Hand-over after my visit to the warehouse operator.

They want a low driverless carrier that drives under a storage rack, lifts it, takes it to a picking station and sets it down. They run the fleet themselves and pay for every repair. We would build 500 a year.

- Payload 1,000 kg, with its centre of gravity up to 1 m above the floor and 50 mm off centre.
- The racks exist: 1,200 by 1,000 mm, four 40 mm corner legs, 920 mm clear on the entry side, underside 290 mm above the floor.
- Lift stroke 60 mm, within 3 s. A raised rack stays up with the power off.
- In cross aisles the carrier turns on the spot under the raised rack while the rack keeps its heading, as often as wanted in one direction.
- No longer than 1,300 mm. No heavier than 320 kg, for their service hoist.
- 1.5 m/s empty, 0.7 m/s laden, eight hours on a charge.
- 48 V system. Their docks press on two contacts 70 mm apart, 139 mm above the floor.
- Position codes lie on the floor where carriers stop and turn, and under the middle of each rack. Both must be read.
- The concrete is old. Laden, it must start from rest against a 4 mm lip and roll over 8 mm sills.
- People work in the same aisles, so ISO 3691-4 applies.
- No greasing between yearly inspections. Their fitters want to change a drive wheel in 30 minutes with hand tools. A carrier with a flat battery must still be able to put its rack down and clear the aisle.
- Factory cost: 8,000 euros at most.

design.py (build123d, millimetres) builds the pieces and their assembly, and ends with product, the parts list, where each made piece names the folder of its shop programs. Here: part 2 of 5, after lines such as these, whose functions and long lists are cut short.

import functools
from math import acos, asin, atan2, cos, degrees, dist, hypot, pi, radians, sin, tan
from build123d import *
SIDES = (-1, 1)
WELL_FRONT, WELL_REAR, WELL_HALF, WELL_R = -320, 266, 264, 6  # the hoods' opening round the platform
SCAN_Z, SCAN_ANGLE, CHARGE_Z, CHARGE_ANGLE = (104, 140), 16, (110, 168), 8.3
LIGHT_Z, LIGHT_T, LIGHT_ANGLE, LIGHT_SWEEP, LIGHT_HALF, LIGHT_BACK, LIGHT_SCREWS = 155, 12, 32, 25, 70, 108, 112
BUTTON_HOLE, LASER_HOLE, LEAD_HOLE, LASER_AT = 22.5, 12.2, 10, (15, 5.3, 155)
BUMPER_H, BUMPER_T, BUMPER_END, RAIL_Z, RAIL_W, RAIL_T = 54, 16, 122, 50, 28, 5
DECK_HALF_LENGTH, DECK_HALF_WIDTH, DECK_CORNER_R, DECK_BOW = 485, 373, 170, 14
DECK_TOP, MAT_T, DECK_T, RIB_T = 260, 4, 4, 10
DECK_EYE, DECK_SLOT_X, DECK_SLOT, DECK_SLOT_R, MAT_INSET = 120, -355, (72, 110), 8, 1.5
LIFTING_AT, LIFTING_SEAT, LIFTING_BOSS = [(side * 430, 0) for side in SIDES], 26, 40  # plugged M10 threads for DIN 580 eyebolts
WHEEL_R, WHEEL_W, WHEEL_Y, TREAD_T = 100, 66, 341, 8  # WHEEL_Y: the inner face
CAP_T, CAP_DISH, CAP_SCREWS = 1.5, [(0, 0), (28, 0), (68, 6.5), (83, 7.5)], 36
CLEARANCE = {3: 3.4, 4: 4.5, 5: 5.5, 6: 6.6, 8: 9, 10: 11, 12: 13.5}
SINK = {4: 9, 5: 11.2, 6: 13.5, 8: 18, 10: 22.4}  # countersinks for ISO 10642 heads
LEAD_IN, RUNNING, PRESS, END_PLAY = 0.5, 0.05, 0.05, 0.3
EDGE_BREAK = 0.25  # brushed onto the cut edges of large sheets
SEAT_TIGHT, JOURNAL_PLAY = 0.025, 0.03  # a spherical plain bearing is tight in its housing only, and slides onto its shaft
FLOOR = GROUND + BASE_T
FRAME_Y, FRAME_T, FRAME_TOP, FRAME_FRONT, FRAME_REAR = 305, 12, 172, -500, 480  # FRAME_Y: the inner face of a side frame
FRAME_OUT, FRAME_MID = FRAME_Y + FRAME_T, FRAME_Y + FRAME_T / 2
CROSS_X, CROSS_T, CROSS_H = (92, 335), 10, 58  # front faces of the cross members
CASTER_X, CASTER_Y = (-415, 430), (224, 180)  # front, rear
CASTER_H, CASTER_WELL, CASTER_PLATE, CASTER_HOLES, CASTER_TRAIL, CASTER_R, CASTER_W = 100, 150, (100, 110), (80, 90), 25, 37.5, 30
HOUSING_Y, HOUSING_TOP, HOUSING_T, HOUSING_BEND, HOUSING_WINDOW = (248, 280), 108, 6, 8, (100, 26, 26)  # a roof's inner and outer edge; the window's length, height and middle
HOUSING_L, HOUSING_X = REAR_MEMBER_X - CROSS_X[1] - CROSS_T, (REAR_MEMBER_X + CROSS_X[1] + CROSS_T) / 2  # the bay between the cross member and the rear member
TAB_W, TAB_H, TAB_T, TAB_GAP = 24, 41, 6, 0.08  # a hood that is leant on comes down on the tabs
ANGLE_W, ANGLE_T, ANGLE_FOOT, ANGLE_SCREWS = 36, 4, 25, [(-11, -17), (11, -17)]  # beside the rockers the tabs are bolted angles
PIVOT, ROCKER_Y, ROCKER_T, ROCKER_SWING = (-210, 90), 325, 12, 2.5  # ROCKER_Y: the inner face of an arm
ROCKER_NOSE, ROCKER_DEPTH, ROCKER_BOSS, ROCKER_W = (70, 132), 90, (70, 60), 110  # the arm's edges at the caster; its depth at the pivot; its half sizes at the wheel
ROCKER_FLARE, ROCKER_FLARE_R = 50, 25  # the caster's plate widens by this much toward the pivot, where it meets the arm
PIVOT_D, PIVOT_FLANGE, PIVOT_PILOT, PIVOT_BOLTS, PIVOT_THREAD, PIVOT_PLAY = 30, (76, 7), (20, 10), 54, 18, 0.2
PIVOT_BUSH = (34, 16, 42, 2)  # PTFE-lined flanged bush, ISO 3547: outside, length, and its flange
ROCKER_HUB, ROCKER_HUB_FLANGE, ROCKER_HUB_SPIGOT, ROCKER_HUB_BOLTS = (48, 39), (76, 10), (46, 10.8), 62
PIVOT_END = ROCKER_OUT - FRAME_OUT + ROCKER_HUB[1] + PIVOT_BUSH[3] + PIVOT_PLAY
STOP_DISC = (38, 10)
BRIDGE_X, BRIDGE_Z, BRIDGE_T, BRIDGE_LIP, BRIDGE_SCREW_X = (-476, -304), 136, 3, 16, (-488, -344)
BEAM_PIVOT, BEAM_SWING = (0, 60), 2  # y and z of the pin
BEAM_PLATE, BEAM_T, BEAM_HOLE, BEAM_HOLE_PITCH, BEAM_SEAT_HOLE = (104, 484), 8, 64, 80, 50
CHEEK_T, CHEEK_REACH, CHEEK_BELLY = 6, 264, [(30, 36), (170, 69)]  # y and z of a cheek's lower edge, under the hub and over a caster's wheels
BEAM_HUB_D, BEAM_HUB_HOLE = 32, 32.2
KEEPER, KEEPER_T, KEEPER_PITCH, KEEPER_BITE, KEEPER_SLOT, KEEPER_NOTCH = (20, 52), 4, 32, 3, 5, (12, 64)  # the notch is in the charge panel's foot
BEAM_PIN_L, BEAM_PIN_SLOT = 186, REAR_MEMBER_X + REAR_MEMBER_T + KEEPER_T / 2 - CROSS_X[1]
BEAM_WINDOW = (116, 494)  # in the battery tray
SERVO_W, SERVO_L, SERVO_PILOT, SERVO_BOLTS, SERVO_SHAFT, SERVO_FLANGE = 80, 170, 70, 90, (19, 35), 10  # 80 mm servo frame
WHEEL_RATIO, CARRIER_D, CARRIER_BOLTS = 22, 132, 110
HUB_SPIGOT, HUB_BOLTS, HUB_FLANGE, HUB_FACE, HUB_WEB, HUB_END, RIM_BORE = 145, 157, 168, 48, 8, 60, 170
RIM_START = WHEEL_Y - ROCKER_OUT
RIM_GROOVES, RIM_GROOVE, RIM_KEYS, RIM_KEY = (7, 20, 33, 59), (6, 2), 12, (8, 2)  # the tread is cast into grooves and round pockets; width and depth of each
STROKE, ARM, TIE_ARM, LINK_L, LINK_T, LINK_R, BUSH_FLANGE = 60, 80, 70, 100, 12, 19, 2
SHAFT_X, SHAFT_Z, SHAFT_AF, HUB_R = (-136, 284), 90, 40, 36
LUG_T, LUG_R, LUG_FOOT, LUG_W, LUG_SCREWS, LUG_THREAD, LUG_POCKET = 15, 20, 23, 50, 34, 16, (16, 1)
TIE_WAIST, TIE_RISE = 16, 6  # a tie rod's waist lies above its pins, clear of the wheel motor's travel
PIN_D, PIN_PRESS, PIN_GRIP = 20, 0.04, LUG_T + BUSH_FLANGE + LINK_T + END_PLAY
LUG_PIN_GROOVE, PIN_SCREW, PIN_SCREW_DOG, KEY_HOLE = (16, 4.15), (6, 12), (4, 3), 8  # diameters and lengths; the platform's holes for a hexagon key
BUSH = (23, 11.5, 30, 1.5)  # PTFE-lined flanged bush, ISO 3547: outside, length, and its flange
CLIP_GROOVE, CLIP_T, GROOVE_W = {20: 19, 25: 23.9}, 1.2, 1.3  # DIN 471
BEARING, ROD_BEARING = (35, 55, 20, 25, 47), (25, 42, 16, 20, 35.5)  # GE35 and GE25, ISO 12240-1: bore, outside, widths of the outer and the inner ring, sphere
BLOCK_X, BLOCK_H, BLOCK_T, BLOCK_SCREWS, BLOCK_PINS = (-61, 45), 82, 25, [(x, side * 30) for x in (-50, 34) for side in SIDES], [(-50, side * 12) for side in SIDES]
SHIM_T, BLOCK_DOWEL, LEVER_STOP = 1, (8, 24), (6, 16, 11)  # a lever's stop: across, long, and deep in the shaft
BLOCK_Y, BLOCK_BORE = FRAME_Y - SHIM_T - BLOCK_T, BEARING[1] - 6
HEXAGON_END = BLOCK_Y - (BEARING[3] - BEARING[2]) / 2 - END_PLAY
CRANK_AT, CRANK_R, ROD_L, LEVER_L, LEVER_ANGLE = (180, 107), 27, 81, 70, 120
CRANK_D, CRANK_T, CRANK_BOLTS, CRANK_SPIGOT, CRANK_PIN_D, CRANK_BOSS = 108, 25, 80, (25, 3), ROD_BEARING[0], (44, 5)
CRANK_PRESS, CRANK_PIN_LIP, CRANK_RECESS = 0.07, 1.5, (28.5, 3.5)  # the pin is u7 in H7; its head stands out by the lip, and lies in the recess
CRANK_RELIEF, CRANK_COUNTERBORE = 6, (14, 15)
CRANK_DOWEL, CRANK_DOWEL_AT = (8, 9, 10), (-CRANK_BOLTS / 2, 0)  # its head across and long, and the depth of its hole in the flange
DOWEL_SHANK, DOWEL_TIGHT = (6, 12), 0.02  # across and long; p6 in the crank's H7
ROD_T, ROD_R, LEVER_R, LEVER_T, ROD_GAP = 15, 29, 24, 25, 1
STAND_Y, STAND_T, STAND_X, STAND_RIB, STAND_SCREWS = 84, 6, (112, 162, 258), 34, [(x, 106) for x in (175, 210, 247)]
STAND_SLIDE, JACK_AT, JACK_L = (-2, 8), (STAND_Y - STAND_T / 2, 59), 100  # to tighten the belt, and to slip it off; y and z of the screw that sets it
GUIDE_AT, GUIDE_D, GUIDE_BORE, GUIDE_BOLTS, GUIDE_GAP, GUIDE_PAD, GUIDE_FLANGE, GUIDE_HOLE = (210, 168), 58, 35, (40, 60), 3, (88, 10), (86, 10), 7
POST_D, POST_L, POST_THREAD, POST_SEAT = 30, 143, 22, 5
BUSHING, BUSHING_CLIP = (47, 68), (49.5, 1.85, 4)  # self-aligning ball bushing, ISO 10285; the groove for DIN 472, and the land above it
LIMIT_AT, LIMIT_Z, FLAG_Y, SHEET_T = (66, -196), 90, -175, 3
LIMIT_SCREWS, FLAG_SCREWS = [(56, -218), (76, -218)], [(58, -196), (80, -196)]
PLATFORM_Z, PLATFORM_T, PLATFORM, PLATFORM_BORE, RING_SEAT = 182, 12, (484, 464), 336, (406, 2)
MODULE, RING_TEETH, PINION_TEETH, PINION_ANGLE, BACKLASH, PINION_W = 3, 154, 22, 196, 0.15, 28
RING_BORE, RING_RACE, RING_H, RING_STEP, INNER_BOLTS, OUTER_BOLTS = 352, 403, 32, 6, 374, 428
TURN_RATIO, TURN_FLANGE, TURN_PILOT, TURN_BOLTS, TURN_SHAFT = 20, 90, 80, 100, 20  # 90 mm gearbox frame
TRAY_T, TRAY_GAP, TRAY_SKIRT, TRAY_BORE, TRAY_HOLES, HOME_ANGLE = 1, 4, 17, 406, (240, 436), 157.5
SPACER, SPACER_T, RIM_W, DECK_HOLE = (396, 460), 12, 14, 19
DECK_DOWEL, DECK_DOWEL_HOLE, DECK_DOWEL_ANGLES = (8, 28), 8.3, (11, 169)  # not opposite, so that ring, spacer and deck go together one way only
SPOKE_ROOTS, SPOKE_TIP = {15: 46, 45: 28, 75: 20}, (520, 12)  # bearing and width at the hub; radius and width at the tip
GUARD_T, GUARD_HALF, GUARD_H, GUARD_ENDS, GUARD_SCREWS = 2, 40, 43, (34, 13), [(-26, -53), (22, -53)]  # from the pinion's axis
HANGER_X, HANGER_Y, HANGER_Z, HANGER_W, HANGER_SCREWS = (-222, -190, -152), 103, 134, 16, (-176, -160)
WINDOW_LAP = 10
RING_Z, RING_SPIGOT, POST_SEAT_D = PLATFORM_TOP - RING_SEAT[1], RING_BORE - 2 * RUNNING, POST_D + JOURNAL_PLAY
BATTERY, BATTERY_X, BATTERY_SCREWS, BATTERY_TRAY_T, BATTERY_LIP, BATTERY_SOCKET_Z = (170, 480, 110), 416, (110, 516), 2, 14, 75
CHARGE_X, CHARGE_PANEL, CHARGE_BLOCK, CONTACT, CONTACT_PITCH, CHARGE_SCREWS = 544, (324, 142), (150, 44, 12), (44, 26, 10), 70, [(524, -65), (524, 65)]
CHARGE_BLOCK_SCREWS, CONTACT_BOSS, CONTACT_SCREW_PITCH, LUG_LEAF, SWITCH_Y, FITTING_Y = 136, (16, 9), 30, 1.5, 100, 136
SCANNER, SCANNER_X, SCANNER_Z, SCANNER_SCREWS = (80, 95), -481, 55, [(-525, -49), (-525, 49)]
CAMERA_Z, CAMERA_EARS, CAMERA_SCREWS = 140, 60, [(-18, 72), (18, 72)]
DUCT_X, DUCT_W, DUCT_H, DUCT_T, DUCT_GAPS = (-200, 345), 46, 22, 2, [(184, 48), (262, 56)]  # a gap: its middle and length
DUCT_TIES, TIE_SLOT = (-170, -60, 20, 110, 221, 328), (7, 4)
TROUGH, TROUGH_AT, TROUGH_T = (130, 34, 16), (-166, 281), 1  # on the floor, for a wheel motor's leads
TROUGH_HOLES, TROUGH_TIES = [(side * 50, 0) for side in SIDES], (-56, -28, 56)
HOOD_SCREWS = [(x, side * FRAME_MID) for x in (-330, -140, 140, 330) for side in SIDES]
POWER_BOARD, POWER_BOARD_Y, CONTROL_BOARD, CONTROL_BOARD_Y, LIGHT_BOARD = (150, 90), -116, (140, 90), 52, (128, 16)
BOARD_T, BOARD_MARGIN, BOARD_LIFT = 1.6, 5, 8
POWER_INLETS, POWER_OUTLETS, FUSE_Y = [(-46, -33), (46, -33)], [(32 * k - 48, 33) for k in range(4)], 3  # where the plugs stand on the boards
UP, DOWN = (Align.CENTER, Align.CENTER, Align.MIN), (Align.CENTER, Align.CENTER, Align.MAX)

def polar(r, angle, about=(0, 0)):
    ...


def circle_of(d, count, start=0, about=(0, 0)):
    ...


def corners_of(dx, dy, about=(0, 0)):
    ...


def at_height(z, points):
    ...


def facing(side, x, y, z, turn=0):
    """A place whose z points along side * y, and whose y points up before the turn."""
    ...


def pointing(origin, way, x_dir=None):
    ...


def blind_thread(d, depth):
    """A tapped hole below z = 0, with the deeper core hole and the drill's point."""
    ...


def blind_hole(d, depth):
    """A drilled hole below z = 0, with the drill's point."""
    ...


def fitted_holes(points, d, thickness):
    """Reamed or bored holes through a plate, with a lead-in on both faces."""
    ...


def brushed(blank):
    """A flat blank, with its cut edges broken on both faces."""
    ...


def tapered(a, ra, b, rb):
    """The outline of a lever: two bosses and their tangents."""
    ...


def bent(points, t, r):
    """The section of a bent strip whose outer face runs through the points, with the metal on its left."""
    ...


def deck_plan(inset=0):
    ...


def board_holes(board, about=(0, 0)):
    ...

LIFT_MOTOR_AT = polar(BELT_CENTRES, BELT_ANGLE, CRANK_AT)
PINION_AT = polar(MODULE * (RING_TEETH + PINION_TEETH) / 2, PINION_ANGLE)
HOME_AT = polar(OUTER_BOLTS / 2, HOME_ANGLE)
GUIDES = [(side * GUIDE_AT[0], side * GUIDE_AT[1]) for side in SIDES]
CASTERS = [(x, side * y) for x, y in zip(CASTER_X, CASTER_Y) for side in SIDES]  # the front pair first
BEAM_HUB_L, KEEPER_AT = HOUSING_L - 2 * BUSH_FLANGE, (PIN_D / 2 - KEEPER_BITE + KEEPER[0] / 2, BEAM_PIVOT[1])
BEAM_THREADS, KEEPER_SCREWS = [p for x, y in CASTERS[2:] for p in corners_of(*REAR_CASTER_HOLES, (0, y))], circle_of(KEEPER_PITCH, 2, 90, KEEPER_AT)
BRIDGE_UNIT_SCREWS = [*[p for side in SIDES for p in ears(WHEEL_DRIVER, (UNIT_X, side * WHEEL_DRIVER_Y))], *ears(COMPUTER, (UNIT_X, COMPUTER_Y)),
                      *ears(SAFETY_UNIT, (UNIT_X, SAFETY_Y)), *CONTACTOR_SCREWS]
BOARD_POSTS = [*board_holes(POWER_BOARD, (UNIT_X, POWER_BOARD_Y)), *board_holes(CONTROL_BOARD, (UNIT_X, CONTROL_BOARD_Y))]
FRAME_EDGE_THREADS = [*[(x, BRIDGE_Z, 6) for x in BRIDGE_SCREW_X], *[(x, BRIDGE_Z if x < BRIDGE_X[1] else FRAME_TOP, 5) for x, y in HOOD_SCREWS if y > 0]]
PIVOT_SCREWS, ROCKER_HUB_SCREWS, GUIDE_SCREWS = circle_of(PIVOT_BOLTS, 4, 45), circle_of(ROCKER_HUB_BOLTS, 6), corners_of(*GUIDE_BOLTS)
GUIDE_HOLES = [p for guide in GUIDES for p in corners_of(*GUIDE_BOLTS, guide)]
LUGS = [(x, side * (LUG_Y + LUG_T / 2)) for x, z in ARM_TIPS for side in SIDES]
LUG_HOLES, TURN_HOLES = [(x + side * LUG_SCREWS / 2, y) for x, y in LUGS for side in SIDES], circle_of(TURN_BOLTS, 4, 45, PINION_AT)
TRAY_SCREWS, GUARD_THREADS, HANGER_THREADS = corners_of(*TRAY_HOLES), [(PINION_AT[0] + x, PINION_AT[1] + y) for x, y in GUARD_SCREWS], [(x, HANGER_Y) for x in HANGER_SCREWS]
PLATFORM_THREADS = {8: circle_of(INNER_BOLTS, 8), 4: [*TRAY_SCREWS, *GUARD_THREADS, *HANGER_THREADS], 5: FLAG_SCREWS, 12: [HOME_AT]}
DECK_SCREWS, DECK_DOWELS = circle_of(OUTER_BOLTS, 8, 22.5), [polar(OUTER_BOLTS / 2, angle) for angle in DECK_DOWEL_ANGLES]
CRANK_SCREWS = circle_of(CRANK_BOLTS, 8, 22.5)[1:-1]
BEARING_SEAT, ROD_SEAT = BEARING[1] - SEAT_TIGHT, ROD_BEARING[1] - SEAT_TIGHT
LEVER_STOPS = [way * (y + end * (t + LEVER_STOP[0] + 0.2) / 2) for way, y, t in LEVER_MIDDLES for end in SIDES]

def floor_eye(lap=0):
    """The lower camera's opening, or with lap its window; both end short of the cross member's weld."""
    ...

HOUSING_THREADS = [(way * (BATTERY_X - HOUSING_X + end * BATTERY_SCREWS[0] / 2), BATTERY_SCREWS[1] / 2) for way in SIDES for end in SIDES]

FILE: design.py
def make_caster_housing():
    """An end wall of the beam's bay. Its roof carries the battery and is the beam's hard stop. Left and right are one piece, turned round, with the threads of both."""
    (inner, outer), height = HOUSING_Y, HOUSING_TOP - FLOOR
    with BuildPart() as housing:
        with BuildSketch(Plane.YZ):
            add(bent([(outer, 0), (outer, height), (inner, height)], HOUSING_T, HOUSING_BEND))
        extrude(amount=HOUSING_L / 2, both=True)
        with BuildSketch(Plane.XZ.offset(-outer)):
            with Locations((0, HOUSING_WINDOW[2])):
                SlotOverall(*HOUSING_WINDOW[:2])
        extrude(amount=HOUSING_T, mode=Mode.SUBTRACT)
        with Locations(*HOUSING_THREADS):
            Hole(6 / 2)
    return housing.part


def make_apron_tab():
    with BuildPart() as tab:
        with BuildSketch() as outline:
            with Locations((0, FLOOR - RAIL_Z)):
                Rectangle(TAB_W, TAB_H, align=(Align.CENTER, Align.MIN))
            fillet(outline.vertices().group_by(Axis.Y)[-1], 5)
        extrude(amount=TAB_T)
        Hole(4 / 2)
    return tab.part


def make_apron_angle():
    """Comes off, so that a rocker can be drawn sideways off its pivot. Its outer face is y = 0."""
    with BuildPart() as angle:
        with BuildSketch(Plane.YZ):
            add(bent([(-ANGLE_FOOT, 0), (0, 0), (0, TAB_H)], ANGLE_T, ANGLE_T))
        extrude(amount=ANGLE_W / 2, both=True)
        with Locations(*at_height(ANGLE_T, ANGLE_SCREWS)):
            Hole(5 / 2, ANGLE_T)
        with Locations(facing(1, 0, 0, RAIL_Z - FLOOR)):
            Hole(4 / 2, ANGLE_T)
    return angle.part


# ---- Rockers and bridge
# Each side has a rocker with the drive wheel at one end and the front caster at the other. The pivots take two thirds of the weight, so the drive wheels and each
# pair of casters carry about a third of it.
# With 1,000 kg centred 1 m above the floor, the rear casters stay down up to 2.9 m/s2, and with it 100 forward up to 1.8; a laden stop is ramped at 0.8.
AXLE = (0, WHEEL_R)
ARM_THREADS, CARRIER_SCREWS = [*circle_of(SERVO_BOLTS, 4, 45, AXLE), *circle_of(ROCKER_HUB_BOLTS, 6, 0, PIVOT)], circle_of(CARRIER_BOLTS, 8, 22.5, AXLE)


def make_rocker_arm():
    (x, z), (reach, half), front = PIVOT, ROCKER_BOSS, CASTER_X[0] - ROCKER_W / 2 - 10
    low, high = ([(front, ROCKER_NOSE[k]), (x, z + way * ROCKER_DEPTH / 2), (15 - reach, WHEEL_R + way * half), (reach, WHEEL_R + way * half)] for k, way in enumerate(SIDES))
    with BuildPart() as arm:
        with BuildSketch() as outline:
            Polygon(*low, *high[::-1], align=None)
            fillet(outline.vertices().group_by(Axis.X)[-1], 54)
            fillet(outline.vertices().group_by(Axis.X)[0], 12)
        extrude(amount=ROCKER_T)
        fitted_holes([AXLE], SERVO_PILOT, ROCKER_T)
        fitted_holes([PIVOT], ROCKER_HUB_SPIGOT[0], ROCKER_T)
        with Locations(*ARM_THREADS):
            Hole(6 / 2)
        with Locations(*CARRIER_SCREWS):
            Hole(CLEARANCE[8] / 2)
    return arm.part


def make_rocker_plate():
    """Welded to the arm at +y; it reaches in through the side frame to the caster, whose axis is the origin. The flare spreads the caster's moment along the weld."""
    half, edge, arm = ROCKER_W / 2, CASTER_PLATE[1] / 2, ROCKER_Y - CASTER_Y[0]
    with BuildPart() as plate:
        with BuildSketch() as outline:
            Polygon((-half, -edge), (half, -edge), (half, edge), (half + ROCKER_FLARE, arm), (-half, arm), align=None)
            fillet(outline.vertices().group_by(Axis.Y)[1], ROCKER_FLARE_R)
            fillet(outline.vertices().group_by(Axis.Y)[0], 12)
            Circle(25, mode=Mode.SUBTRACT)
        extrude(amount=ROCKER_T)
        with Locations(*corners_of(*CASTER_HOLES)):
            Hole(8 / 2)
    return plate.part


def make_pivot_pin():
    """Its pilot stands in the side frame, and the flange is the thrust face of the inner bush."""
    (pilot, deep), (flange, t), journal = PIVOT_PILOT, PIVOT_FLANGE, PIVOT_D - RUNNING
    with BuildPart() as pin:
        Cylinder(flange / 2, t, align=UP)
        Cylinder(journal / 2, PIVOT_END, align=UP)
        Cylinder((pilot - JOURNAL_PLAY) / 2, deep, align=DOWN)
        rims = pin.edges().filter_by(GeomType.CIRCLE).group_by(Axis.Z)
        chamfer(rims[0] + rims[-1], 1)
        with Locations(*at_height(t, PIVOT_SCREWS)):
            CounterSinkHole(CLEARANCE[8] / 2, SINK[8] / 2, t, 90)
        with Locations((0, 0, PIVOT_END)):
            add(blind_thread(10, PIVOT_THREAD), mode=Mode.SUBTRACT)
    return pin.part


def make_rocker_hub():
    """Holds its two bushes far apart, against the moment of the caster's overhang."""
    (body, end), (flange, t), (spigot, deep) = ROCKER_HUB, ROCKER_HUB_FLANGE, ROCKER_HUB_SPIGOT
    with BuildPart() as hub:
        Cylinder(flange / 2, t, align=UP)
        Cylinder(body / 2, end, align=UP)
        Cylinder((spigot - RUNNING) / 2, deep, align=DOWN)
        Hole(PIVOT_BUSH[0] / 2)
        rims = hub.edges().filter_by(GeomType.CIRCLE).group_by(Axis.Z)
        chamfer(rims[0] + rims[-1], LEAD_IN)
        with Locations(*at_height(t, ROCKER_HUB_SCREWS)):
            Hole(CLEARANCE[6] / 2, t)
    return hub.part


def make_stop_disc():
    """Keeps a rocker on its pivot."""
    with BuildPart() as disc:
        Cylinder(STOP_DISC[0] / 2, STOP_DISC[1], align=UP)
        with Locations((0, 0, STOP_DISC[1])):
            CounterSinkHole(CLEARANCE[10] / 2, SINK[10] / 2, STOP_DISC[1], 90)
    return disc.part


BRIDGE_HOLES = {CLEARANCE[6]: [(x, side * FRAME_MID) for x in BRIDGE_SCREW_X for side in SIDES], CLEARANCE[5]: HOOD_SCREWS[:2]}


def make_bridge():
    """Ties the side frames together at the front, and carries the electronics."""
    (front, rear), edge = BRIDGE_X, FRAME_OUT + 3
    with BuildPart() as bridge:
        with BuildSketch(Plane.XZ):
            add(bent([(rear, -BRIDGE_LIP), (rear, BRIDGE_T), (front, BRIDGE_T), (front, -BRIDGE_LIP)], BRIDGE_T, BRIDGE_T))
        extrude(amount=FRAME_Y - 7, both=True)
        with BuildSketch():
            with Locations(((front + rear) / 2, 0)):
                RectangleRounded(rear - front - 7 * BRIDGE_T, 2 * edge, 6)
            with Locations(*[(BRIDGE_SCREW_X[0] - 9, side * FRAME_MID) for side in SIDES]):
                RectangleRounded(60, 2 * (edge - FRAME_MID), 4, align=(Align.MIN, Align.CENTER))
        extrude(amount=BRIDGE_T)
        for d, points in (*BRIDGE_HOLES.items(), (4, BRIDGE_UNIT_SCREWS), (3, BOARD_POSTS)):
            with Locations(*points):
                Hole(d / 2)
    return bridge.part


# ---- Rear caster beam
# Both rear casters ride on a beam that swings on a lengthwise pin. The frame stands on this pin and the two rocker pivots, so a warped floor takes no load off a drive wheel.
def make_beam_plate():
    with BuildPart() as plate:
        with BuildSketch():
            Rectangle(*BEAM_PLATE)
            with GridLocations(0, BEAM_HOLE_PITCH, 1, 3):
                Circle(BEAM_HOLE / 2, mode=Mode.SUBTRACT)
            with Locations(*[(0, y) for x, y in CASTERS[2:]]):
                Circle(BEAM_SEAT_HOLE / 2, mode=Mode.SUBTRACT)
        extrude(amount=BEAM_T)
        with Locations(*BEAM_THREADS):
            Hole(8 / 2)
    return plate.part


def cheek_blank():
    """Beyond the beam's plate its upper edge slopes, and lies flat under a housing's roof at the end of the swing."""
    swing, z = radians(BEAM_SWING), BEAM_PIVOT[1]
    stop = [(y, z + (HOUSING_TOP - HOUSING_T - z) / cos(swing) - y * tan(swing)) for y in (CHEEK_REACH, BEAM_PLATE[1] / 2)]
    half = [*CHEEK_BELLY, (CHEEK_REACH, CHEEK_BELLY[-1][1]), *stop]
    with BuildPart() as cheek:
        with BuildSketch() as outline:
            Polygon(*half, *[(-y, height) for y, height in half[::-1]], align=None)
            fillet(outline.vertices().group_by(Axis.Y)[0], 100)
            with Locations(BEAM_PIVOT):
                Circle(BEAM_HUB_HOLE / 2, mode=Mode.SUBTRACT)
        extrude(amount=CHEEK_T)
    return cheek.part


def make_beam_cheek():
    return brushed(cheek_blank())


def make_beam_hub():
    """Welded through both cheeks, and then reamed for a bush at each end."""
    with BuildPart() as hub:
        Cylinder(BEAM_HUB_D / 2, BEAM_HUB_L, align=UP)
        Hole(BUSH[0] / 2)
        chamfer(hub.edges().filter_by(GeomType.CIRCLE), LEAD_IN)
    return hub.part


def make_beam_pin():
    """Lies in the cross member and the rear member. The keeper plate stands in its slot, so that it neither turns nor slides."""
    with BuildPart() as part:
        Cylinder((PIN_D - RUNNING) / 2, BEAM_PIN_L, align=UP)
        chamfer(part.edges().filter_by(GeomType.CIRCLE), PIN_LEAD)
        with Locations((PIN_D / 2 - KEEPER_BITE, 0, BEAM_PIN_SLOT)):
            Box(PIN_D, PIN_D, KEEPER_SLOT, align=(Align.MIN, Align.CENTER, Align.CENTER), mode=Mode.SUBTRACT)
    return part.part


def make_keeper_plate():
    with BuildPart() as keeper:
        with BuildSketch():
            with Locations(KEEPER_AT):
                RectangleRounded(*KEEPER, 3)
        extrude(amount=KEEPER_T)
        with Locations(*KEEPER_SCREWS):
            Hole(CLEARANCE[6] / 2)
    return keeper.part


# ---- Wheels
RIM_KEY_PLACES = [pointing((*polar(WHEEL_R - TREAD_T, a), HUB_FACE - RIM_START + HUB_WEB / 2), (*polar(1, a), 0)) for a in range(180 // RIM_KEYS, 360, 360 // RIM_KEYS)]


@functools.cache
def make_wheel_rim():
    """Centred on the reducer's spigot; z = 0 is its inner face. The grooves keep the tread from walking off, and the pockets from creeping round."""
    web, outer, bore, spigot = HUB_FACE - RIM_START, WHEEL_R - TREAD_T, RIM_BORE / 2, HUB_SPIGOT / 2
    with BuildPart() as rim:
        with BuildSketch(Plane.XZ):
            Polygon((outer, 0), (outer, WHEEL_W), (bore + 1, WHEEL_W), (bore, WHEEL_W - 1), (bore, web + HUB_WEB), (spigot, web + HUB_WEB),
                    (spigot, web + 1), (spigot + 1, web), (bore, web), (bore, 1), (bore + 1, 0), align=None)
            with Locations(*[(outer, z) for z in RIM_GROOVES]):
                Rectangle(2 * RIM_GROOVE[1], RIM_GROOVE[0], mode=Mode.SUBTRACT)
        revolve()
        with Locations(*RIM_KEY_PLACES):
            add(blind_hole(*RIM_KEY), mode=Mode.SUBTRACT)
        with Locations(*at_height(web + HUB_WEB, circle_of(HUB_BOLTS, 12))):
            Hole(CLEARANCE[5] / 2, HUB_WEB)
    return rim.part


def make_tread():
    """Polyurethane, cast on the blasted and primed rim, with a slight crown that also gives the draft."""
    inner, edge = WHEEL_R - TREAD_T - RIM_KEY[1] - 3, WHEEL_R - 0.8
    with BuildPart() as tread:
        with BuildSketch(Plane.XZ) as section:
            Polygon((inner, 0), (edge, 0), (WHEEL_R, WHEEL_W / 2), (edge, WHEEL_W), (inner, WHEEL_W), align=None)
            fillet(section.vertices().group_by(Axis.X)[1], 4)
        revolve()
        add(make_wheel_rim(), mode=Mode.SUBTRACT)
    return tread.part


def make_hub_cap():
    with BuildPart() as cap:
        with BuildSketch(Plane.XZ):
            Polygon(*[(r, z - CAP_T) for r, z in CAP_DISH], *CAP_DISH[::-1], align=None)
        revolve()
        with Locations(*circle_of(CAP_SCREWS, 3, 90)):
            Hole(CLEARANCE[4] / 2)
    return cap.part


# ---- Lift
def block_outline():
    with Locations((sum(BLOCK_X) / 2, 0)):
        RectangleRounded(BLOCK_X[1] - BLOCK_X[0], BLOCK_H, 8)


def make_bearing_block():
    """z = 0 lies on its shim. The bearing is pressed down onto the shoulder, and then block and bearing slide onto the shaft."""
    with BuildPart() as block:
        with BuildSketch():
            block_outline()
        extrude(amount=BLOCK_T)
        with Locations((0, 0, BLOCK_T)):
            CounterBoreHole(BLOCK_BORE / 2, BEARING_SEAT / 2, BEARING[2])
            CounterSinkHole(BEARING_SEAT / 2, BEARING_SEAT / 2 + LEAD_IN, 1, 90)
        with Locations(*BLOCK_SCREWS):
            Hole(10 / 2)
        with Locations(*BLOCK_PINS):
            Hole(BLOCK_DOWEL[0] / 2)
    return block.part

def make_block_shim():
    """Picked in steps of 0.1 to the welded frame's width, so that the shaft keeps its end play; drawn at its mean thickness."""
    with BuildPart() as shim:
        with BuildSketch():
            block_outline()
        extrude(amount=SHIM_T)
        for d, points in ((BLOCK_BORE, [(0, 0)]), (CLEARANCE[10], BLOCK_SCREWS), (CLEARANCE[8], BLOCK_PINS)):
            with Locations(*points):
                Hole(d / 2)
    return shim.part


SHAFT_END = HEXAGON_END + END_PLAY + BEARING[3] + 1
LEVER_STOP_PLACES = [pointing((0, SHAFT_AF / 2, z), (0, 1, 0)) for z in LEVER_STOPS]


def make_lift_shaft():
    """Hexagon bar: the levers are clocked and driven by its flats, and each stands between two pins."""
    with BuildPart() as shaft:
        with BuildSketch():
            RegularPolygon(SHAFT_AF / 2, 6, major_radius=False)
        extrude(amount=HEXAGON_END, both=True)
        Cylinder((BEARING[0] - JOURNAL_PLAY) / 2, 2 * SHAFT_END)
        ends = shaft.edges().filter_by(GeomType.CIRCLE).group_by(Axis.Z)
        chamfer(ends[0] + ends[-1], 1)
        with Locations(*LEVER_STOP_PLACES):
            add(blind_hole(LEVER_STOP[0], LEVER_STOP[2]), mode=Mode.SUBTRACT)
    return shaft.part


SET_SCREW_PLACE = pointing((*polar(HUB_R, -30), 0), (*polar(1, -30), 0))


def lever(arms, t, pin):
    """A hub with a hexagon bore and a set screw, and arms to the given pins, each with the radius of its boss."""
    with BuildPart() as part:
        with BuildSketch():
            for tip, r in arms:
                tapered((0, 0), HUB_R, tip, r)
            RegularPolygon((SHAFT_AF + 0.1) / 2, 6, major_radius=False, mode=Mode.SUBTRACT)
        extrude(amount=t)
        fitted_holes([tip for tip, r in arms], pin, t)
        with Locations(Pos(0, 0, t / 2) * SET_SCREW_PLACE):
            Hole(6 / 2, HUB_R - SHAFT_AF / 2 + 1)
    return part.part


BELL_TIPS, LEVER_PIN_AT = [(-ARM, 0), (0, TIE_ARM)], polar(LEVER_L, LEVER_ANGLE)


def make_bell_crank():
    return lever([(tip, LINK_R) for tip in BELL_TIPS], LUG_T, PIN_D)


def make_drive_lever():
    return lever([(LEVER_PIN_AT, LEVER_R)], LEVER_T, CRANK_PIN_D)


def rod(length, boss, waist, t, bore, rise=0):
    """Two eyes, at the origin and along x."""
    with BuildPart() as part:
        with BuildSketch() as outline:
            with Locations((0, rise)):
                Rectangle(length, waist, align=(Align.MIN, Align.CENTER))
            with Locations((0, 0), (length, 0)):
                Circle(boss)
            fillet(outline.vertices().filter_by(lambda v: abs(abs(v.Y - rise) - waist / 2) < 0.01), min(boss, 20))
        extrude(amount=t)
        fitted_holes([(0, 0), (length, 0)], bore, t)
    return part.part


def make_tie_rod():
    return rod(SHAFT_X[1] - SHAFT_X[0], LINK_R, TIE_WAIST, LINK_T, BUSH[0], TIE_RISE)


def make_lift_link():
    return rod(LINK_L, LINK_R, 26, LINK_T, BUSH[0])


def make_crank_rod():
    return rod(ROD_L, ROD_R, 36, ROD_T, ROD_SEAT)


LUG_THREAD_PLACES = [pointing((side * LUG_SCREWS / 2, LUG_FOOT, LUG_T / 2), (0, 1, 0)) for side in SIDES]
PIN_SCREW_PLACE = pointing((0, LUG_FOOT, LUG_T / 2), (0, 1, 0))


def make_lug():
    """Bolted into a pocket of the platform on the bench. Its pin comes in through the face z = LUG_T, and is locked from above."""
    with BuildPart() as lug:
        with Locations((0, -LUG_R)):
            Box(LUG_W, LUG_R + LUG_FOOT, LUG_T, align=(Align.CENTER, Align.MIN, Align.MIN))
        with Locations((0, 0, LUG_T)):
            CounterSinkHole(PIN_D / 2, PIN_D / 2 + LEAD_IN, LUG_T, 90)
        with Locations(*LUG_THREAD_PLACES):
            add(blind_thread(8, LUG_THREAD), mode=Mode.SUBTRACT)
        with Locations(PIN_SCREW_PLACE):
            Hole(PIN_SCREW[0] / 2, LUG_FOOT)
    return lug.part


PIN_HEAD, PIN_LIP, PIN_TIP, PIN_LEAD, ROD_GRIP = 3, 3, GROOVE_W + 2.7, 0.8, ROD_BEARING[3] + END_PLAY
LEVER_GRIP = LEVER_T + ROD_GAP + ROD_GRIP
LINK_JOURNAL_R, LINK_SEAT_R, JOURNAL_R, SEAT_R = (PIN_D - JOURNAL_PLAY) / 2, (PIN_D + PIN_PRESS) / 2, (CRANK_PIN_D - JOURNAL_PLAY) / 2, (CRANK_PIN_D + PRESS) / 2
CRANK_TOP, CRANK_SEAT_R = CRANK_T + CRANK_BOSS[1], (CRANK_PIN_D + CRANK_PRESS) / 2
CRANK_SEAT_L = CRANK_TOP - CRANK_RECESS[1]
CRANK_GRIP = CRANK_SEAT_L + ROD_GRIP


def pin(d, r, grip, shank):
    """From the tip at -z, past the groove for a circlip, and on through the points (radius, z) of the shank."""
    groove, end = CLIP_GROOVE[d] / 2, grip + PIN_TIP
    with BuildPart() as part:
        with BuildSketch(Plane.XZ):
            Polygon((0, -end), (r - PIN_LEAD, -end), (r, PIN_LEAD - end), (r, -grip - GROOVE_W), (groove, -grip - GROOVE_W), (groove, -grip), (r, -grip),
                    *shank, (0, shank[-1][1]), align=None)
        revolve()
    return part.part


def pin_head(d, lip=PIN_LIP):
    return [(d / 2 + lip, 0), (d / 2 + lip, PIN_HEAD - LEAD_IN), (d / 2 + lip - LEAD_IN, PIN_HEAD)]


def make_link_pin():
    """Pressed up to its head into a bell crank on the bench; the journal passes that hole freely, and the link slides onto it later."""
    return pin(PIN_D, LINK_JOURNAL_R, PIN_GRIP, [(LINK_JOURNAL_R, -LUG_T), (LINK_SEAT_R, LEAD_IN - LUG_T), (LINK_SEAT_R, 0), *pin_head(PIN_D)])


LUG_PIN_LEAD = 1.5
LUG_PIN_END, LUG_PIN_LOCK = PIN_GRIP + LUG_PIN_LEAD, PIN_GRIP - LUG_T / 2  # from the head to the tip, and to the middle of the groove


def make_lug_pin():
    """Slides from outside through a link into its lug, where the dog of a set screw stands in its groove."""
    r, (root, width) = LINK_JOURNAL_R, LUG_PIN_GROOVE
    with BuildPart() as part:
        with BuildSketch(Plane.XZ):
            Polygon((0, -LUG_PIN_END), (r - LUG_PIN_LEAD, -LUG_PIN_END), (r, -PIN_GRIP), (r, 0), *pin_head(PIN_D), (0, PIN_HEAD), align=None)
            with Locations((root / 2, -LUG_PIN_LOCK)):
                Rectangle(r, width, align=(Align.MIN, Align.CENTER), mode=Mode.SUBTRACT)
        revolve()
    return part.part


def make_lever_pin():
    return pin(CRANK_PIN_D, JOURNAL_R, LEVER_GRIP, [(JOURNAL_R, -LEVER_T), (SEAT_R, LEAD_IN - LEVER_T), (SEAT_R, 0), *pin_head(CRANK_PIN_D)])


def make_crank_pin():
    """Pressed through the crank from behind, up to its head, which is then shut in between crank and flange: the rod's swinging load cannot work it out."""
    return pin(CRANK_PIN_D, JOURNAL_R, CRANK_GRIP,
               [(JOURNAL_R, -CRANK_SEAT_L), (CRANK_SEAT_R, LEAD_IN - CRANK_SEAT_L), (CRANK_SEAT_R, 0), *pin_head(CRANK_PIN_D, CRANK_PIN_LIP)])


def make_crank():
    """The half away from the pin is milled down: the lever pin's tip passes 6.7 over it, where the welded bracket may stray by 2.
    The boss is the shoulder of the rod's bearing."""
    with BuildPart() as crank:
        Cylinder(CRANK_D / 2, CRANK_T, align=UP)
        Cylinder((CRANK_SPIGOT[0] - RUNNING) / 2, CRANK_SPIGOT[1], align=DOWN)
        rims = crank.edges().filter_by(GeomType.CIRCLE).group_by(Axis.Z)
        chamfer(rims[0] + rims[-1], LEAD_IN)
        with Locations((CRANK_R, 0)):
            Cylinder(CRANK_BOSS[0] / 2, CRANK_TOP, align=UP)
            Cylinder(CRANK_RECESS[0] / 2, CRANK_RECESS[1], align=UP, mode=Mode.SUBTRACT)
        with Locations((0, 0, CRANK_RECESS[1])):
            fitted_holes([(CRANK_R, 0)], CRANK_PIN_D, CRANK_SEAT_L)
        with Locations(*at_height(CRANK_T, CRANK_SCREWS)):
            CounterBoreHole(CLEARANCE[8] / 2, CRANK_COUNTERBORE[0] / 2, CRANK_COUNTERBORE[1])
        with Locations((0, 0, CRANK_T)):
            Box(CRANK_D, 2 * CRANK_D, CRANK_RELIEF, align=(Align.MAX, Align.CENTER, Align.MAX), mode=Mode.SUBTRACT)
        with Locations(Pos(*CRANK_DOWEL_AT) * Rot(180, 0, 0)):
            CounterSinkHole(DOWEL_SHANK[0] / 2, DOWEL_SHANK[0] / 2 + LEAD_IN, CRANK_T, 90)
    return crank.part


def make_motor_stand():
    """Slides on the slots in its foot, which lie clear of the motor. The jack screw bears on the end of its rib, and sets and keeps the belt's tension."""
    (x, z), face = LIFT_MOTOR_AT, STAND_Y - STAND_T
    with BuildPart() as stand:
        for top, end in ((z, STAND_X[1]), (FLOOR + STAND_RIB, STAND_X[2])):
            with BuildSketch(Plane.YZ.offset(STAND_X[0])):
                add(bent([(face, top), (face, FLOOR), (STAND_SCREWS[0][1] + 12, FLOOR)], STAND_T, 8))
            extrude(amount=end - STAND_X[0])
        with BuildSketch(Plane.XZ.offset(-STAND_Y)):
            with Locations((STAND_X[1], z + 2)):
                RectangleRounded(STAND_X[1] - x + 46, SERVO_W + 6, 6, align=(Align.MAX, Align.CENTER))
        extrude(amount=STAND_T)
        with Locations(facing(1, x, STAND_Y, z)):
            Hole((SERVO_PILOT + 0.3) / 2, STAND_T)
            with Locations(*circle_of(SERVO_BOLTS, 4, 45)):
                Hole(6 / 2, STAND_T)
        with BuildSketch(Plane.XY.offset(FLOOR)):
            with Locations(*[(u - sum(STAND_SLIDE) / 2, v) for u, v in STAND_SCREWS]):
                SlotCenterToCenter(STAND_SLIDE[1] - STAND_SLIDE[0], STAND_T)
        extrude(amount=STAND_T, mode=Mode.SUBTRACT)
    return stand.part


GUIDE_Z, BUSHING_SEAT = FLOOR + GUIDE_PAD[1], BUSHING[0] + JOURNAL_PLAY
GUIDE_H = PLATFORM_Z - GUIDE_GAP - GUIDE_Z
CLIP_Z = GUIDE_H - BUSHING_CLIP[2] - BUSHING_CLIP[1]
BUSHING_Z = CLIP_Z - BUSHING[1] - 0.1


def make_guide_housing():
    """The platform never touches it: the crank alone sets both ends of the stroke, so the linkage can't be driven into a stop.
    The wide holes in its flange let it find its post before the screws are tightened, from above."""
    with BuildPart() as housing:
        Cylinder(GUIDE_D / 2, GUIDE_H, align=UP)
        Cylinder(GUIDE_FLANGE[0] / 2, GUIDE_FLANGE[1], align=UP)
        with Locations((0, 0, GUIDE_H)):
            CounterBoreHole(GUIDE_BORE / 2, BUSHING_SEAT / 2, GUIDE_H - BUSHING_Z)
            CounterSinkHole(BUSHING_SEAT / 2, BUSHING_SEAT / 2 + LEAD_IN, 1, 90)
        with Locations((0, 0, CLIP_Z)):
            Cylinder(BUSHING_CLIP[0] / 2, BUSHING_CLIP[1], align=UP, mode=Mode.SUBTRACT)
        with Locations(*at_height(GUIDE_FLANGE[1], GUIDE_SCREWS)):
            Hole(GUIDE_HOLE / 2, GUIDE_FLANGE[1])
    return housing.part


def make_guide_post():
    """Its upper end is drawn into a bored seat in the platform."""
    with BuildPart() as post:
        Cylinder(POST_D / 2, POST_L, align=UP)
        chamfer(post.edges().filter_by(GeomType.CIRCLE).sort_by(Axis.Z)[0], 1)
        chamfer(post.edges().filter_by(GeomType.CIRCLE).sort_by(Axis.Z)[-1], LEAD_IN)
        with Locations((0, 0, POST_L)):
            add(blind_thread(12, POST_THREAD), mode=Mode.SUBTRACT)
    return post.part


def make_limit_bracket():
    x, y = LIMIT_AT
    with BuildPart() as bracket:
        with BuildSketch(Plane.YZ.offset(LIMIT_SCREWS[0][0] - 8)):
            add(bent([(LIMIT_SCREWS[0][1] - 9, FLOOR), (y, FLOOR), (y, LIMIT_Z + STROKE + 14)], ANGLE_T, ANGLE_T))
        extrude(amount=LIMIT_SCREWS[1][0] - LIMIT_SCREWS[0][0] + 16)
        with Locations(*[facing(1, x, y, LIMIT_Z + z) for z in (0, STROKE)]):
            Hole(12 / 2, ANGLE_T)
        with Locations(*at_height(FLOOR + ANGLE_T, LIMIT_SCREWS)):
            Hole(CLEARANCE[5] / 2, ANGLE_T)
    return bracket.part


def make_limit_flag():
    """Its foot stands before the lower sensor or the upper one; the stem passes beside them."""
    left = FLAG_SCREWS[0][0] - 8
    with BuildPart() as flag:
        with BuildSketch(Plane.YZ.offset(left)):
            add(bent([(FLAG_Y, LIMIT_Z - 8), (FLAG_Y, PLATFORM_Z), (FLAG_SCREWS[0][1] - 9, PLATFORM_Z)], SHEET_T, SHEET_T))
        extrude(amount=FLAG_SCREWS[1][0] - FLAG_SCREWS[0][0] + 16)
        with BuildSketch(Plane.XZ.offset(-FLAG_Y)):
            with Locations((left, LIMIT_Z + 8)):
                RectangleRounded(54, STROKE + 4, 3, align=(Align.CENTER, Align.MIN))
        extrude(amount=SHEET_T, mode=Mode.SUBTRACT)
        with Locations(*at_height(PLATFORM_Z, FLAG_SCREWS)):
            Hole(CLEARANCE[5] / 2, SHEET_T)
    return flag.part


# ---- Platform and slewing unit
def platform_blank():
    with BuildPart() as blank:
        with BuildSketch():
            RectangleRounded(*PLATFORM, 10)
            with Locations((PINION_AT[0], PINION_AT[1] - 6)):
                RectangleRounded(112, 126, 24)
            Circle(PLATFORM_BORE / 2, mode=Mode.SUBTRACT)
        extrude(amount=PLATFORM_T)
        fitted_holes([PINION_AT], TURN_PILOT, PLATFORM_T)
    return blank.part


def make_platform():
    """Nothing is welded to it. The ring's seat with its spigot and the gearbox's bore are milled in one set-up, which fixes the gears' backlash."""
    with BuildPart() as platform:
        add(platform_blank())
        with BuildSketch(Plane.XY.offset(PLATFORM_T)):
            Circle(RING_SEAT[0] / 2)
            Circle(RING_SPIGOT / 2, mode=Mode.SUBTRACT)
        extrude(amount=-RING_SEAT[1], mode=Mode.SUBTRACT)
        with BuildSketch():
            with Locations(*LUGS):
                SlotCenterToCenter(LUG_W, LUG_POCKET[0])
        extrude(amount=LUG_POCKET[1], mode=Mode.SUBTRACT)
        with Locations(*[Pos(x, y) * Rot(180, 0, 0) for x, y in GUIDES]):
            CounterBoreHole(CLEARANCE[12] / 2, POST_SEAT_D / 2, POST_SEAT)
            Cone(POST_SEAT_D / 2, POST_SEAT_D / 2 + LEAD_IN, LEAD_IN, align=DOWN, mode=Mode.SUBTRACT)
        for d, points in ((8, LUG_HOLES), (6, TURN_HOLES)):
            with Locations(*at_height(PLATFORM_T, points)):
                CounterSinkHole(CLEARANCE[d] / 2, SINK[d] / 2, PLATFORM_T, 90)
        for d, points in (*PLATFORM_THREADS.items(), (KEY_HOLE, LUGS + GUIDE_HOLES)):
            with Locations(*points):
                Hole(d / 2)
    return platform.part


def gear_face(teeth):
    """Involute teeth of 20 degrees, the first on +x."""
    pitch = MODULE * teeth / 2
    base, tip, root = pitch * cos(radians(20)), pitch + MODULE, pitch - 1.25 * MODULE

    def half(r):
        pressure = acos(min(base / r, 1))
        return degrees((pi * MODULE / 2 - BACKLASH) / (2 * pitch) + tan(radians(20)) - radians(20) - tan(pressure) + pressure)

    flank, edges = (max(base, root), pitch, tip), []
    for k in range(teeth):
        middle, step = 360 * k / teeth, 360 / teeth
        rise, fall = [polar(r, middle - half(r)) for r in flank], [polar(r, middle + half(r)) for r in flank]
        foot = [fall[0], polar(root, middle + half(root)), polar(root, middle + step - half(root)), polar(flank[0], middle + step - half(flank[0]))]
        edges += [Edge.make_three_point_arc(*rise), Edge.make_three_point_arc(rise[2], polar(tip, middle), fall[2]), Edge.make_three_point_arc(*fall[::-1])]
        edges += [Edge.make_line(a, b) for a, b in zip(foot, foot[1:]) if dist(a, b) > 0.01]
    return Face(Wire(edges))


PINION_KEYWAY = (6, TURN_SHAFT / 2 + 2.8)  # DIN 6885


def make_pinion():
    with BuildPart() as pinion:
        extrude(gear_face(PINION_TEETH), PINION_W, dir=(0, 0, 1))
        fitted_holes([(0, 0)], TURN_SHAFT, PINION_W)
        Box(PINION_KEYWAY[1], PINION_KEYWAY[0], PINION_W, align=(Align.MIN, Align.CENTER, Align.MIN), mode=Mode.SUBTRACT)
    return pinion.part


def make_pinion_guard():
    """Closes the nip of the gears, which a hand could reach under the raised deck."""
    half, (long, short), flat = GUARD_HALF, GUARD_ENDS, GUARD_HALF - 2 * GUARD_T
    with BuildPart() as guard:
        with BuildSketch(Plane.YZ.offset(-flat - 1)):
            add(bent([(half, 2), (half, GUARD_H), (-half, GUARD_H), (-half, GUARD_T), (GUARD_SCREWS[0][1] - 8, GUARD_T)], GUARD_T, GUARD_T))
        extrude(amount=flat + 1 + long)
        with BuildSketch(Plane.XZ):
            add(bent([(0, GUARD_H), (-half - 3, GUARD_H), (-half - 3, 2)], GUARD_T, GUARD_T))
        extrude(amount=flat - 2, both=True)
        with BuildSketch():
            Polygon((long, 2 - flat), (long, half), (short, half), (short, flat - 2), align=None)
        extrude(amount=GUARD_H, mode=Mode.SUBTRACT)
        with Locations(*GUARD_SCREWS):
            Hole(CLEARANCE[4] / 2)
    return guard.part


def make_cable_hanger():
    """The platform's three leads are tied to its shelf, so that the loop doesn't pull at their plugs."""
    tip, leg, heel = HANGER_X
    with BuildPart() as hanger:
        with BuildSketch(Plane.XZ.offset(-HANGER_Y)):
            add(bent([(heel, PLATFORM_Z), (leg, PLATFORM_Z), (leg, HANGER_Z), (tip, HANGER_Z)], GUARD_T, GUARD_T))
        extrude(amount=HANGER_W / 2, both=True)
        with Locations(*at_height(PLATFORM_Z, HANGER_THREADS)):
            Hole(CLEARANCE[4] / 2, GUARD_T)
    return hanger.part


def make_grease_tray():
    """Fills the hoods' well. Its skirts leave a slit of 5 at full stroke, so no finger gets under the platform or over the well's edge."""
    front, rear, half = WELL_FRONT + TRAY_GAP, WELL_REAR - TRAY_GAP, WELL_HALF - TRAY_GAP
    middle, corner = (front + rear) / 2, 3 * TRAY_T
    with BuildPart() as tray:
        with BuildSketch(Plane.XZ):
            add(bent([(rear, -TRAY_SKIRT), (rear, TRAY_T), (front, TRAY_T), (front, -TRAY_SKIRT)], TRAY_T, TRAY_T))
        extrude(amount=half - corner, both=True)
        with BuildSketch(Plane.YZ.offset(middle)):
            add(bent([(half, -TRAY_SKIRT), (half, TRAY_T), (-half, TRAY_T), (-half, -TRAY_SKIRT)], TRAY_T, TRAY_T))
        extrude(amount=rear - middle - corner, both=True)
        with BuildSketch():
            Circle(TRAY_BORE / 2)
            with Locations(HOME_AT):
                Circle(7)
        extrude(amount=TRAY_T, mode=Mode.SUBTRACT)
        for d, points in ((CLEARANCE[4], TRAY_SCREWS + GUARD_THREADS), (SINK[8] + 1, LUG_HOLES), (22, GUIDES), (30, [PINION_AT])):
            with Locations(*points):
                Hole(d / 2)
    return tray.part


def make_deck_spacer():
    with BuildPart() as spacer:
        Cylinder(SPACER[1] / 2, SPACER_T, align=UP)
        Hole(SPACER[0] / 2)
        with Locations(*at_height(SPACER_T, circle_of(OUTER_BOLTS, 8))):
            CounterSinkHole(CLEARANCE[8] / 2, SINK[8] / 2, SPACER_T, 90)
        with Locations(*DECK_SCREWS):
            Hole(8 / 2)
        fitted_holes(DECK_DOWELS, DECK_DOWEL[0], SPACER_T)
    return spacer.part


# ---- Deck
def ribs_blank():
    """A rim, a hub and twelve tapered spokes, welded under the plate. Eyebolts in the two bosses lift the deck or, on a spreader, the whole robot."""
    hub, (tip, width) = SPACER[1] / 2 - 5, SPOKE_TIP
    with BuildPart() as ribs:  # hub and spokes
        with BuildSketch():
            for bearing, root in SPOKE_ROOTS.items():
                with Locations(*[Rot(0, 0, turn + side * bearing) for turn in (0, 180) for side in SIDES]):
                    Polygon((hub, -root / 2), (tip, -width / 2), (tip, width / 2), (hub, root / 2), align=None)
            Circle(SPACER[1] / 2 + 3)
            Circle(SPACER[0] / 2 - 3, mode=Mode.SUBTRACT)
            add(deck_plan() - deck_plan(RIM_W))
            for end, (x, y) in zip(SIDES, LIFTING_AT):
                SlotCenterPoint((end * DECK_HALF_LENGTH, y), (x, y), LIFTING_BOSS)
            add(deck_plan(), mode=Mode.INTERSECT)
        extrude(amount=RIB_T)
    return ribs.part


def make_deck_ribs():
    with BuildPart() as ribs:
        add(brushed(ribs_blank()))
        with Locations(*at_height(RIB_T, DECK_SCREWS)):
            CounterSinkHole(CLEARANCE[8] / 2, SINK[8] / 2, RIB_T, 90)
        with Locations(*DECK_DOWELS):
            Hole(DECK_DOWEL_HOLE / 2)
        with Locations(*LIFTING_AT):
            Hole(10 / 2)
    return ribs.part


def deck_sheet(t, inset):
    with BuildPart() as sheet:
        with BuildSketch():
            add(deck_plan(inset))
            Circle(DECK_EYE / 2, mode=Mode.SUBTRACT)
            with Locations((DECK_SLOT_X, 0)):
                RectangleRounded(*DECK_SLOT, DECK_SLOT_R, mode=Mode.SUBTRACT)
            with Locations(*DECK_SCREWS):
                Circle(DECK_HOLE / 2, mode=Mode.SUBTRACT)
            with Locations(*LIFTING_AT):
                Circle(LIFTING_SEAT / 2, mode=Mode.SUBTRACT)
        extrude(amount=t)
    return sheet.part


def make_deck_plate():
    return brushed(deck_sheet(DECK_T, 0))


def make_deck_mat():
    return deck_sheet(MAT_T, MAT_INSET)


def make_deck_window():
    """Black to the eye, and clear to the upper camera's infrared light."""
    with BuildPart() as window:
        Cylinder(DECK_EYE / 2 + WINDOW_LAP, SHEET_T, align=UP)
    return window.part


def make_slot_window():
    with BuildPart() as window:
        with BuildSketch():
            RectangleRounded(DECK_SLOT[0] + 2 * WINDOW_LAP, DECK_SLOT[1] + WINDOW_LAP, DECK_SLOT_R + WINDOW_LAP)
        extrude(amount=SHEET_T)
    return window.part


def make_floor_window():
    with BuildPart() as window:
        with BuildSketch():
            add(floor_eye(WINDOW_LAP))
        extrude(amount=SHEET_T)
    return window.part


# ---- Trays, brackets, charging contacts and boards
def make_battery_tray():
    half = BATTERY[0] / 2 + 2 * BATTERY_TRAY_T + 0.5
    with BuildPart() as tray:
        with BuildSketch(Plane.XZ):
            add(bent([(-half, BATTERY_LIP), (-half, 0), (half, 0), (half, BATTERY_LIP)], BATTERY_TRAY_T, BATTERY_TRAY_T))
        extrude(amount=BATTERY_SCREWS[1] / 2 + 14, both=True)
        with Locations(*corners_of(*BATTERY_SCREWS)):
            Hole(CLEARANCE[6] / 2)
        with BuildSketch():  # room for the caster beam to swing
            with Locations((CASTER_X[1] - BATTERY_X, 0)):
                RectangleRounded(*BEAM_WINDOW, 6)
        extrude(amount=BATTERY_TRAY_T, mode=Mode.SUBTRACT)
    return tray.part


def duct_blank():
    with BuildPart() as duct:
        with BuildSketch(Plane.YZ.offset(DUCT_X[0])):
            add(bent([(-DUCT_W / 2, DUCT_H), (-DUCT_W / 2, 0), (DUCT_W / 2, 0), (DUCT_W / 2, DUCT_H)], DUCT_T, DUCT_T))
        extrude(amount=DUCT_X[1] - DUCT_X[0])
        with BuildSketch():  # cables leave through the gaps
            for x, length in DUCT_GAPS:
                with Locations(*[(x, side * DUCT_W / 2) for side in SIDES]):
                    RectangleRounded(length, DUCT_W - FRAME_T, 3)
        extrude(amount=DUCT_H, mode=Mode.SUBTRACT)
        with BuildSketch(Plane.XZ):
            with Locations(*[(x, DUCT_H - 7) for x in DUCT_TIES]):
                SlotOverall(*TIE_SLOT)
        extrude(amount=DUCT_W, both=True, mode=Mode.SUBTRACT)
        with Locations(*[(x, 0) for x, z, d in FRAME_EDGE_THREADS if z == FRAME_TOP]):
            Hole(CLEARANCE[5] / 2)
    return duct.part


def make_cable_duct():
    """The cut edges of its inner face are broken, as the leads cross them at both ends and at the gaps."""
    with BuildPart() as duct:
        add(duct_blank())
        skin = [face for face in duct.faces() if all(abs(v.Y) < DUCT_W / 2 - DUCT_T / 2 and v.Z > DUCT_T / 2 for v in face.vertices())]
        rims = [edge for face in skin for edge in face.outer_wire().edges()]
        chamfer([edge for edge in rims if rims.count(edge) == 1], EDGE_BREAK)
    return duct.part


def make_lead_trough():
    """Holds a wheel motor's two leads on the floor beside the side frame, under the bearing block and outside the lift's levers."""
    length, width, height = TROUGH
    with BuildPart() as trough:
        with BuildSketch(Plane.YZ):
            add(bent([(-width / 2, height), (-width / 2, 0), (width / 2, 0), (width / 2, height)], TROUGH_T, TROUGH_T))
        extrude(amount=length / 2, both=True)
        with BuildSketch(Plane.XZ):
            with Locations(*[(x, height - 6) for x in TROUGH_TIES]):
                SlotOverall(*TIE_SLOT)
        extrude(amount=width, both=True, mode=Mode.SUBTRACT)
        with Locations(*TROUGH_HOLES):
            Hole(CLEARANCE[4] / 2)
    return trough.part


CAMERA_THREADS = circle_of(CAMERA_EARS, 4)


def make_camera_bracket():
    with BuildPart() as bracket:
        with BuildSketch(Plane.XZ):
            add(bent([(CROSS_X[0], CAMERA_SCREWS[0][1] - 12), (CROSS_X[0], CAMERA_Z + SHEET_T), (-CAMERA_EARS / 2 - 8, CAMERA_Z + SHEET_T)], SHEET_T, SHEET_T))
        extrude(amount=CAMERA_EARS / 2 + 8, both=True)
        with Locations(*CAMERA_THREADS):
            Hole(3 / 2)
        with Locations(*[pointing((CROSS_X[0], y, z), (1, 0, 0)) for y, z in CAMERA_SCREWS]):
            Hole(CLEARANCE[6] / 2, SHEET_T)
    return bracket.part


SCANNER_BACK = [(side * 28, SCANNER_Z + 25) for side in SIDES]


def make_scanner_bracket():
    back = SCANNER_X + SHEET_T
    with BuildPart() as bracket:
        with BuildSketch(Plane.XZ):
            add(bent([(SCANNER_SCREWS[0][0] - 12, FLOOR), (back, FLOOR), (back, SCANNER_Z + 40)], SHEET_T, SHEET_T))
        extrude(amount=SCANNER_SCREWS[1][1] + 10, both=True)
        with Locations(*at_height(FLOOR + SHEET_T, SCANNER_SCREWS), *[pointing((back, y, z), (1, 0, 0)) for y, z in SCANNER_BACK]):
            Hole(CLEARANCE[5] / 2, SHEET_T)
    return bracket.part


CHARGE_PLACE = pointing((CHARGE_X, 0, sum(CHARGE_Z) / 2), (1, 0, 0), (0, 1, 0))
CONTACTS, CHARGE_THREADS = ([(side * pitch / 2, 0) for side in SIDES] for pitch in (CONTACT_PITCH, CHARGE_BLOCK_SCREWS))
CONTACT_FLOOR, BOSS_HOLE = CHARGE_BLOCK[2] - CONTACT[2] + 1, CONTACT_BOSS[0] + 1
CONTACT_THREADS, SWITCHES, FITTINGS = ([(side * pitch / 2, 0) for side in SIDES] for pitch in (CONTACT_SCREW_PITCH, 2 * SWITCH_Y, 2 * FITTING_Y))
CONTACT_SCREWS = [(x + u, y + v) for x, y in CONTACTS for u, v in CONTACT_THREADS]

def make_charge_panel():
    """Closes the window in the rear hood, and carries the warning lamp, brake release button, main switch and service socket, which are reached with all covers on."""
    toe = CHARGE_SCREWS[0][0] - 11
    with BuildPart() as panel:
        with BuildSketch(Plane.XZ):
            add(bent([(toe, FLOOR), (CHARGE_X, FLOOR), (CHARGE_X, FLOOR + CHARGE_PANEL[1])], SHEET_T, SHEET_T))
        extrude(amount=CHARGE_PANEL[0] / 2, both=True)
        with BuildSketch():  # passes the keeper of the beam's pin on its way down
            with Locations((toe, 0)):
                RectangleRounded(2 * KEEPER_NOTCH[0], KEEPER_NOTCH[1], 3)
        extrude(amount=FLOOR + SHEET_T, mode=Mode.SUBTRACT)
        with BuildSketch(Plane(CHARGE_PLACE)):
            SlotOverall(CONTACT_PITCH + CONTACT_SCREW_PITCH + 22, 28)
            with Locations(*SWITCHES, *FITTINGS):
                Circle(BUTTON_HOLE / 2)
        extrude(amount=-SHEET_T, mode=Mode.SUBTRACT)
        with Locations(*at_height(FLOOR + SHEET_T, CHARGE_SCREWS)):
            Hole(CLEARANCE[5] / 2, SHEET_T)
        with Locations(*[CHARGE_PLACE * Pos(p) for p in CHARGE_THREADS]):
            Hole(CLEARANCE[4] / 2, SHEET_T)
    return panel.part


def make_charge_block():
    with BuildPart() as block:
        with BuildSketch():
            RectangleRounded(*CHARGE_BLOCK[:2], 6)
        extrude(amount=CHARGE_BLOCK[2])
        with BuildSketch(Plane.XY.offset(CONTACT_FLOOR)):
            with Locations(*CONTACTS):
                RectangleRounded(CONTACT[0] + 0.4, CONTACT[1] + 0.4, 6.2)
        extrude(amount=CONTACT[2], mode=Mode.SUBTRACT)
        for d, points in ((BOSS_HOLE, CONTACTS), (CLEARANCE[4], CONTACT_SCREWS), (4, CHARGE_THREADS)):
            with Locations(*points):
                Hole(d / 2)
    return block.part


def make_charge_contact():
    """The boss reaches through the block, and the cable's lug is clamped on it copper to copper. Two screws of its own hold the contact."""
    with BuildPart() as contact:
        with BuildSketch():
            RectangleRounded(*CONTACT[:2], 6)
        extrude(amount=CONTACT[2])
        Cylinder(CONTACT_BOSS[0] / 2, CONTACT_BOSS[1], align=DOWN)
        Hole(6 / 2)
        with Locations(*CONTACT_THREADS):
            Hole(4 / 2)
    return contact.part


def circuit_board(size, holes, pegs=()):
    with BuildPart() as board:
        Box(*size, BOARD_T, align=UP)
        with Locations(*holes):
            Hole(3.2 / 2)
        for peg in pegs:
            with Locations(peg):
                Hole(2.4 / 2)
    return board.part


LIGHT_BOARD_HOLES = [(side * LIGHT_SCREWS / 2, 0) for side in SIDES]


def make_power_board():
    return circuit_board(POWER_BOARD, board_holes(POWER_BOARD), [(x, FUSE_Y) for x, y in POWER_OUTLETS[::3]])


def make_control_board():
    return circuit_board(CONTROL_BOARD, board_holes(CONTROL_BOARD))


def make_light_board():
    return circuit_board(LIGHT_BOARD, LIGHT_BOARD_HOLES)


# ---- Standard parts. Screws in metal are set with medium-strength threadlocker.
SCREWS = {
    "Caster screw": "ISO4762 M8x16", "Carrier screw": "ISO7380 M8x25", "Motor screw": "ISO4762 M6x20", "Wheel screw": "ISO4762 M5x16",
    "Cap screw": "ISO7380 M4x8", "Block screw": "ISO7380 M10x35", "Lever set screw": "ISO4026 M6x16", "Reducer screw": "ISO4762 M10x45",
    "Crank screw": "ISO4762 M8x25", "Stand screw": "ISO4762 M5x12", "Lift motor screw": "ISO4762 M6x16", "Guide screw": "ISO4762 M6x20",
    "Post screw": "ISO4762 M12x25", "Stop screw": "ISO10642 M10x25", "Ring screw": "ISO4762 M8x35", "Spacer screw": "ISO10642 M8x25",
    "Deck screw": "ISO10642 M8x20", "Tray screw": "ISO7380 M4x8", "Gearmotor screw": "ISO10642 M6x20", "Lug screw": "ISO10642 M8x25",
    "Pinion screw": "ISO4762 M6x16", "Flag screw": "ISO4762 M5x12", "Bridge screw": "ISO4762 M6x12", "Unit screw": "ISO4762 M4x8",
    "Driver screw": "ISO4762 M4x8", "Board screw": "ISO4762 M3x6", "Light screw": "ISO4762 M3x8", "Battery screw": "ISO4762 M6x16",
    "Bracket screw": "ISO4762 M5x8", "Limit screw": "ISO4762 M5x10", "Scanner screw": "ISO4762 M5x12", "Camera screw": "ISO4762 M3x6",
    "Camera bracket screw": "ISO4762 M6x12", "Charge block screw": "ISO4762 M4x12", "Terminal screw": "ISO4762 M6x16", "Contact screw": "ISO4762 M4x12",
    "Apron screw": "ISO10642 M4x12", "Hood screw": "ISO7380 M5x16", "Pulley set screw": "ISO4026 M5x6", "Guard screw": "ISO7380 M4x10", "Hanger screw": "ISO4762 M4x8",
    "Pivot screw": "ISO10642 M8x16", "Hub screw": "ISO4762 M6x20", "Angle screw": "ISO10642 M5x10", "Jack screw": f"ISO4017 M6x{JACK_L}",
    "Trough screw": "ISO7380 M4x6", "Plug screw": "ISO7380 M10x12", "Keeper screw": "ISO4762 M6x10",
}
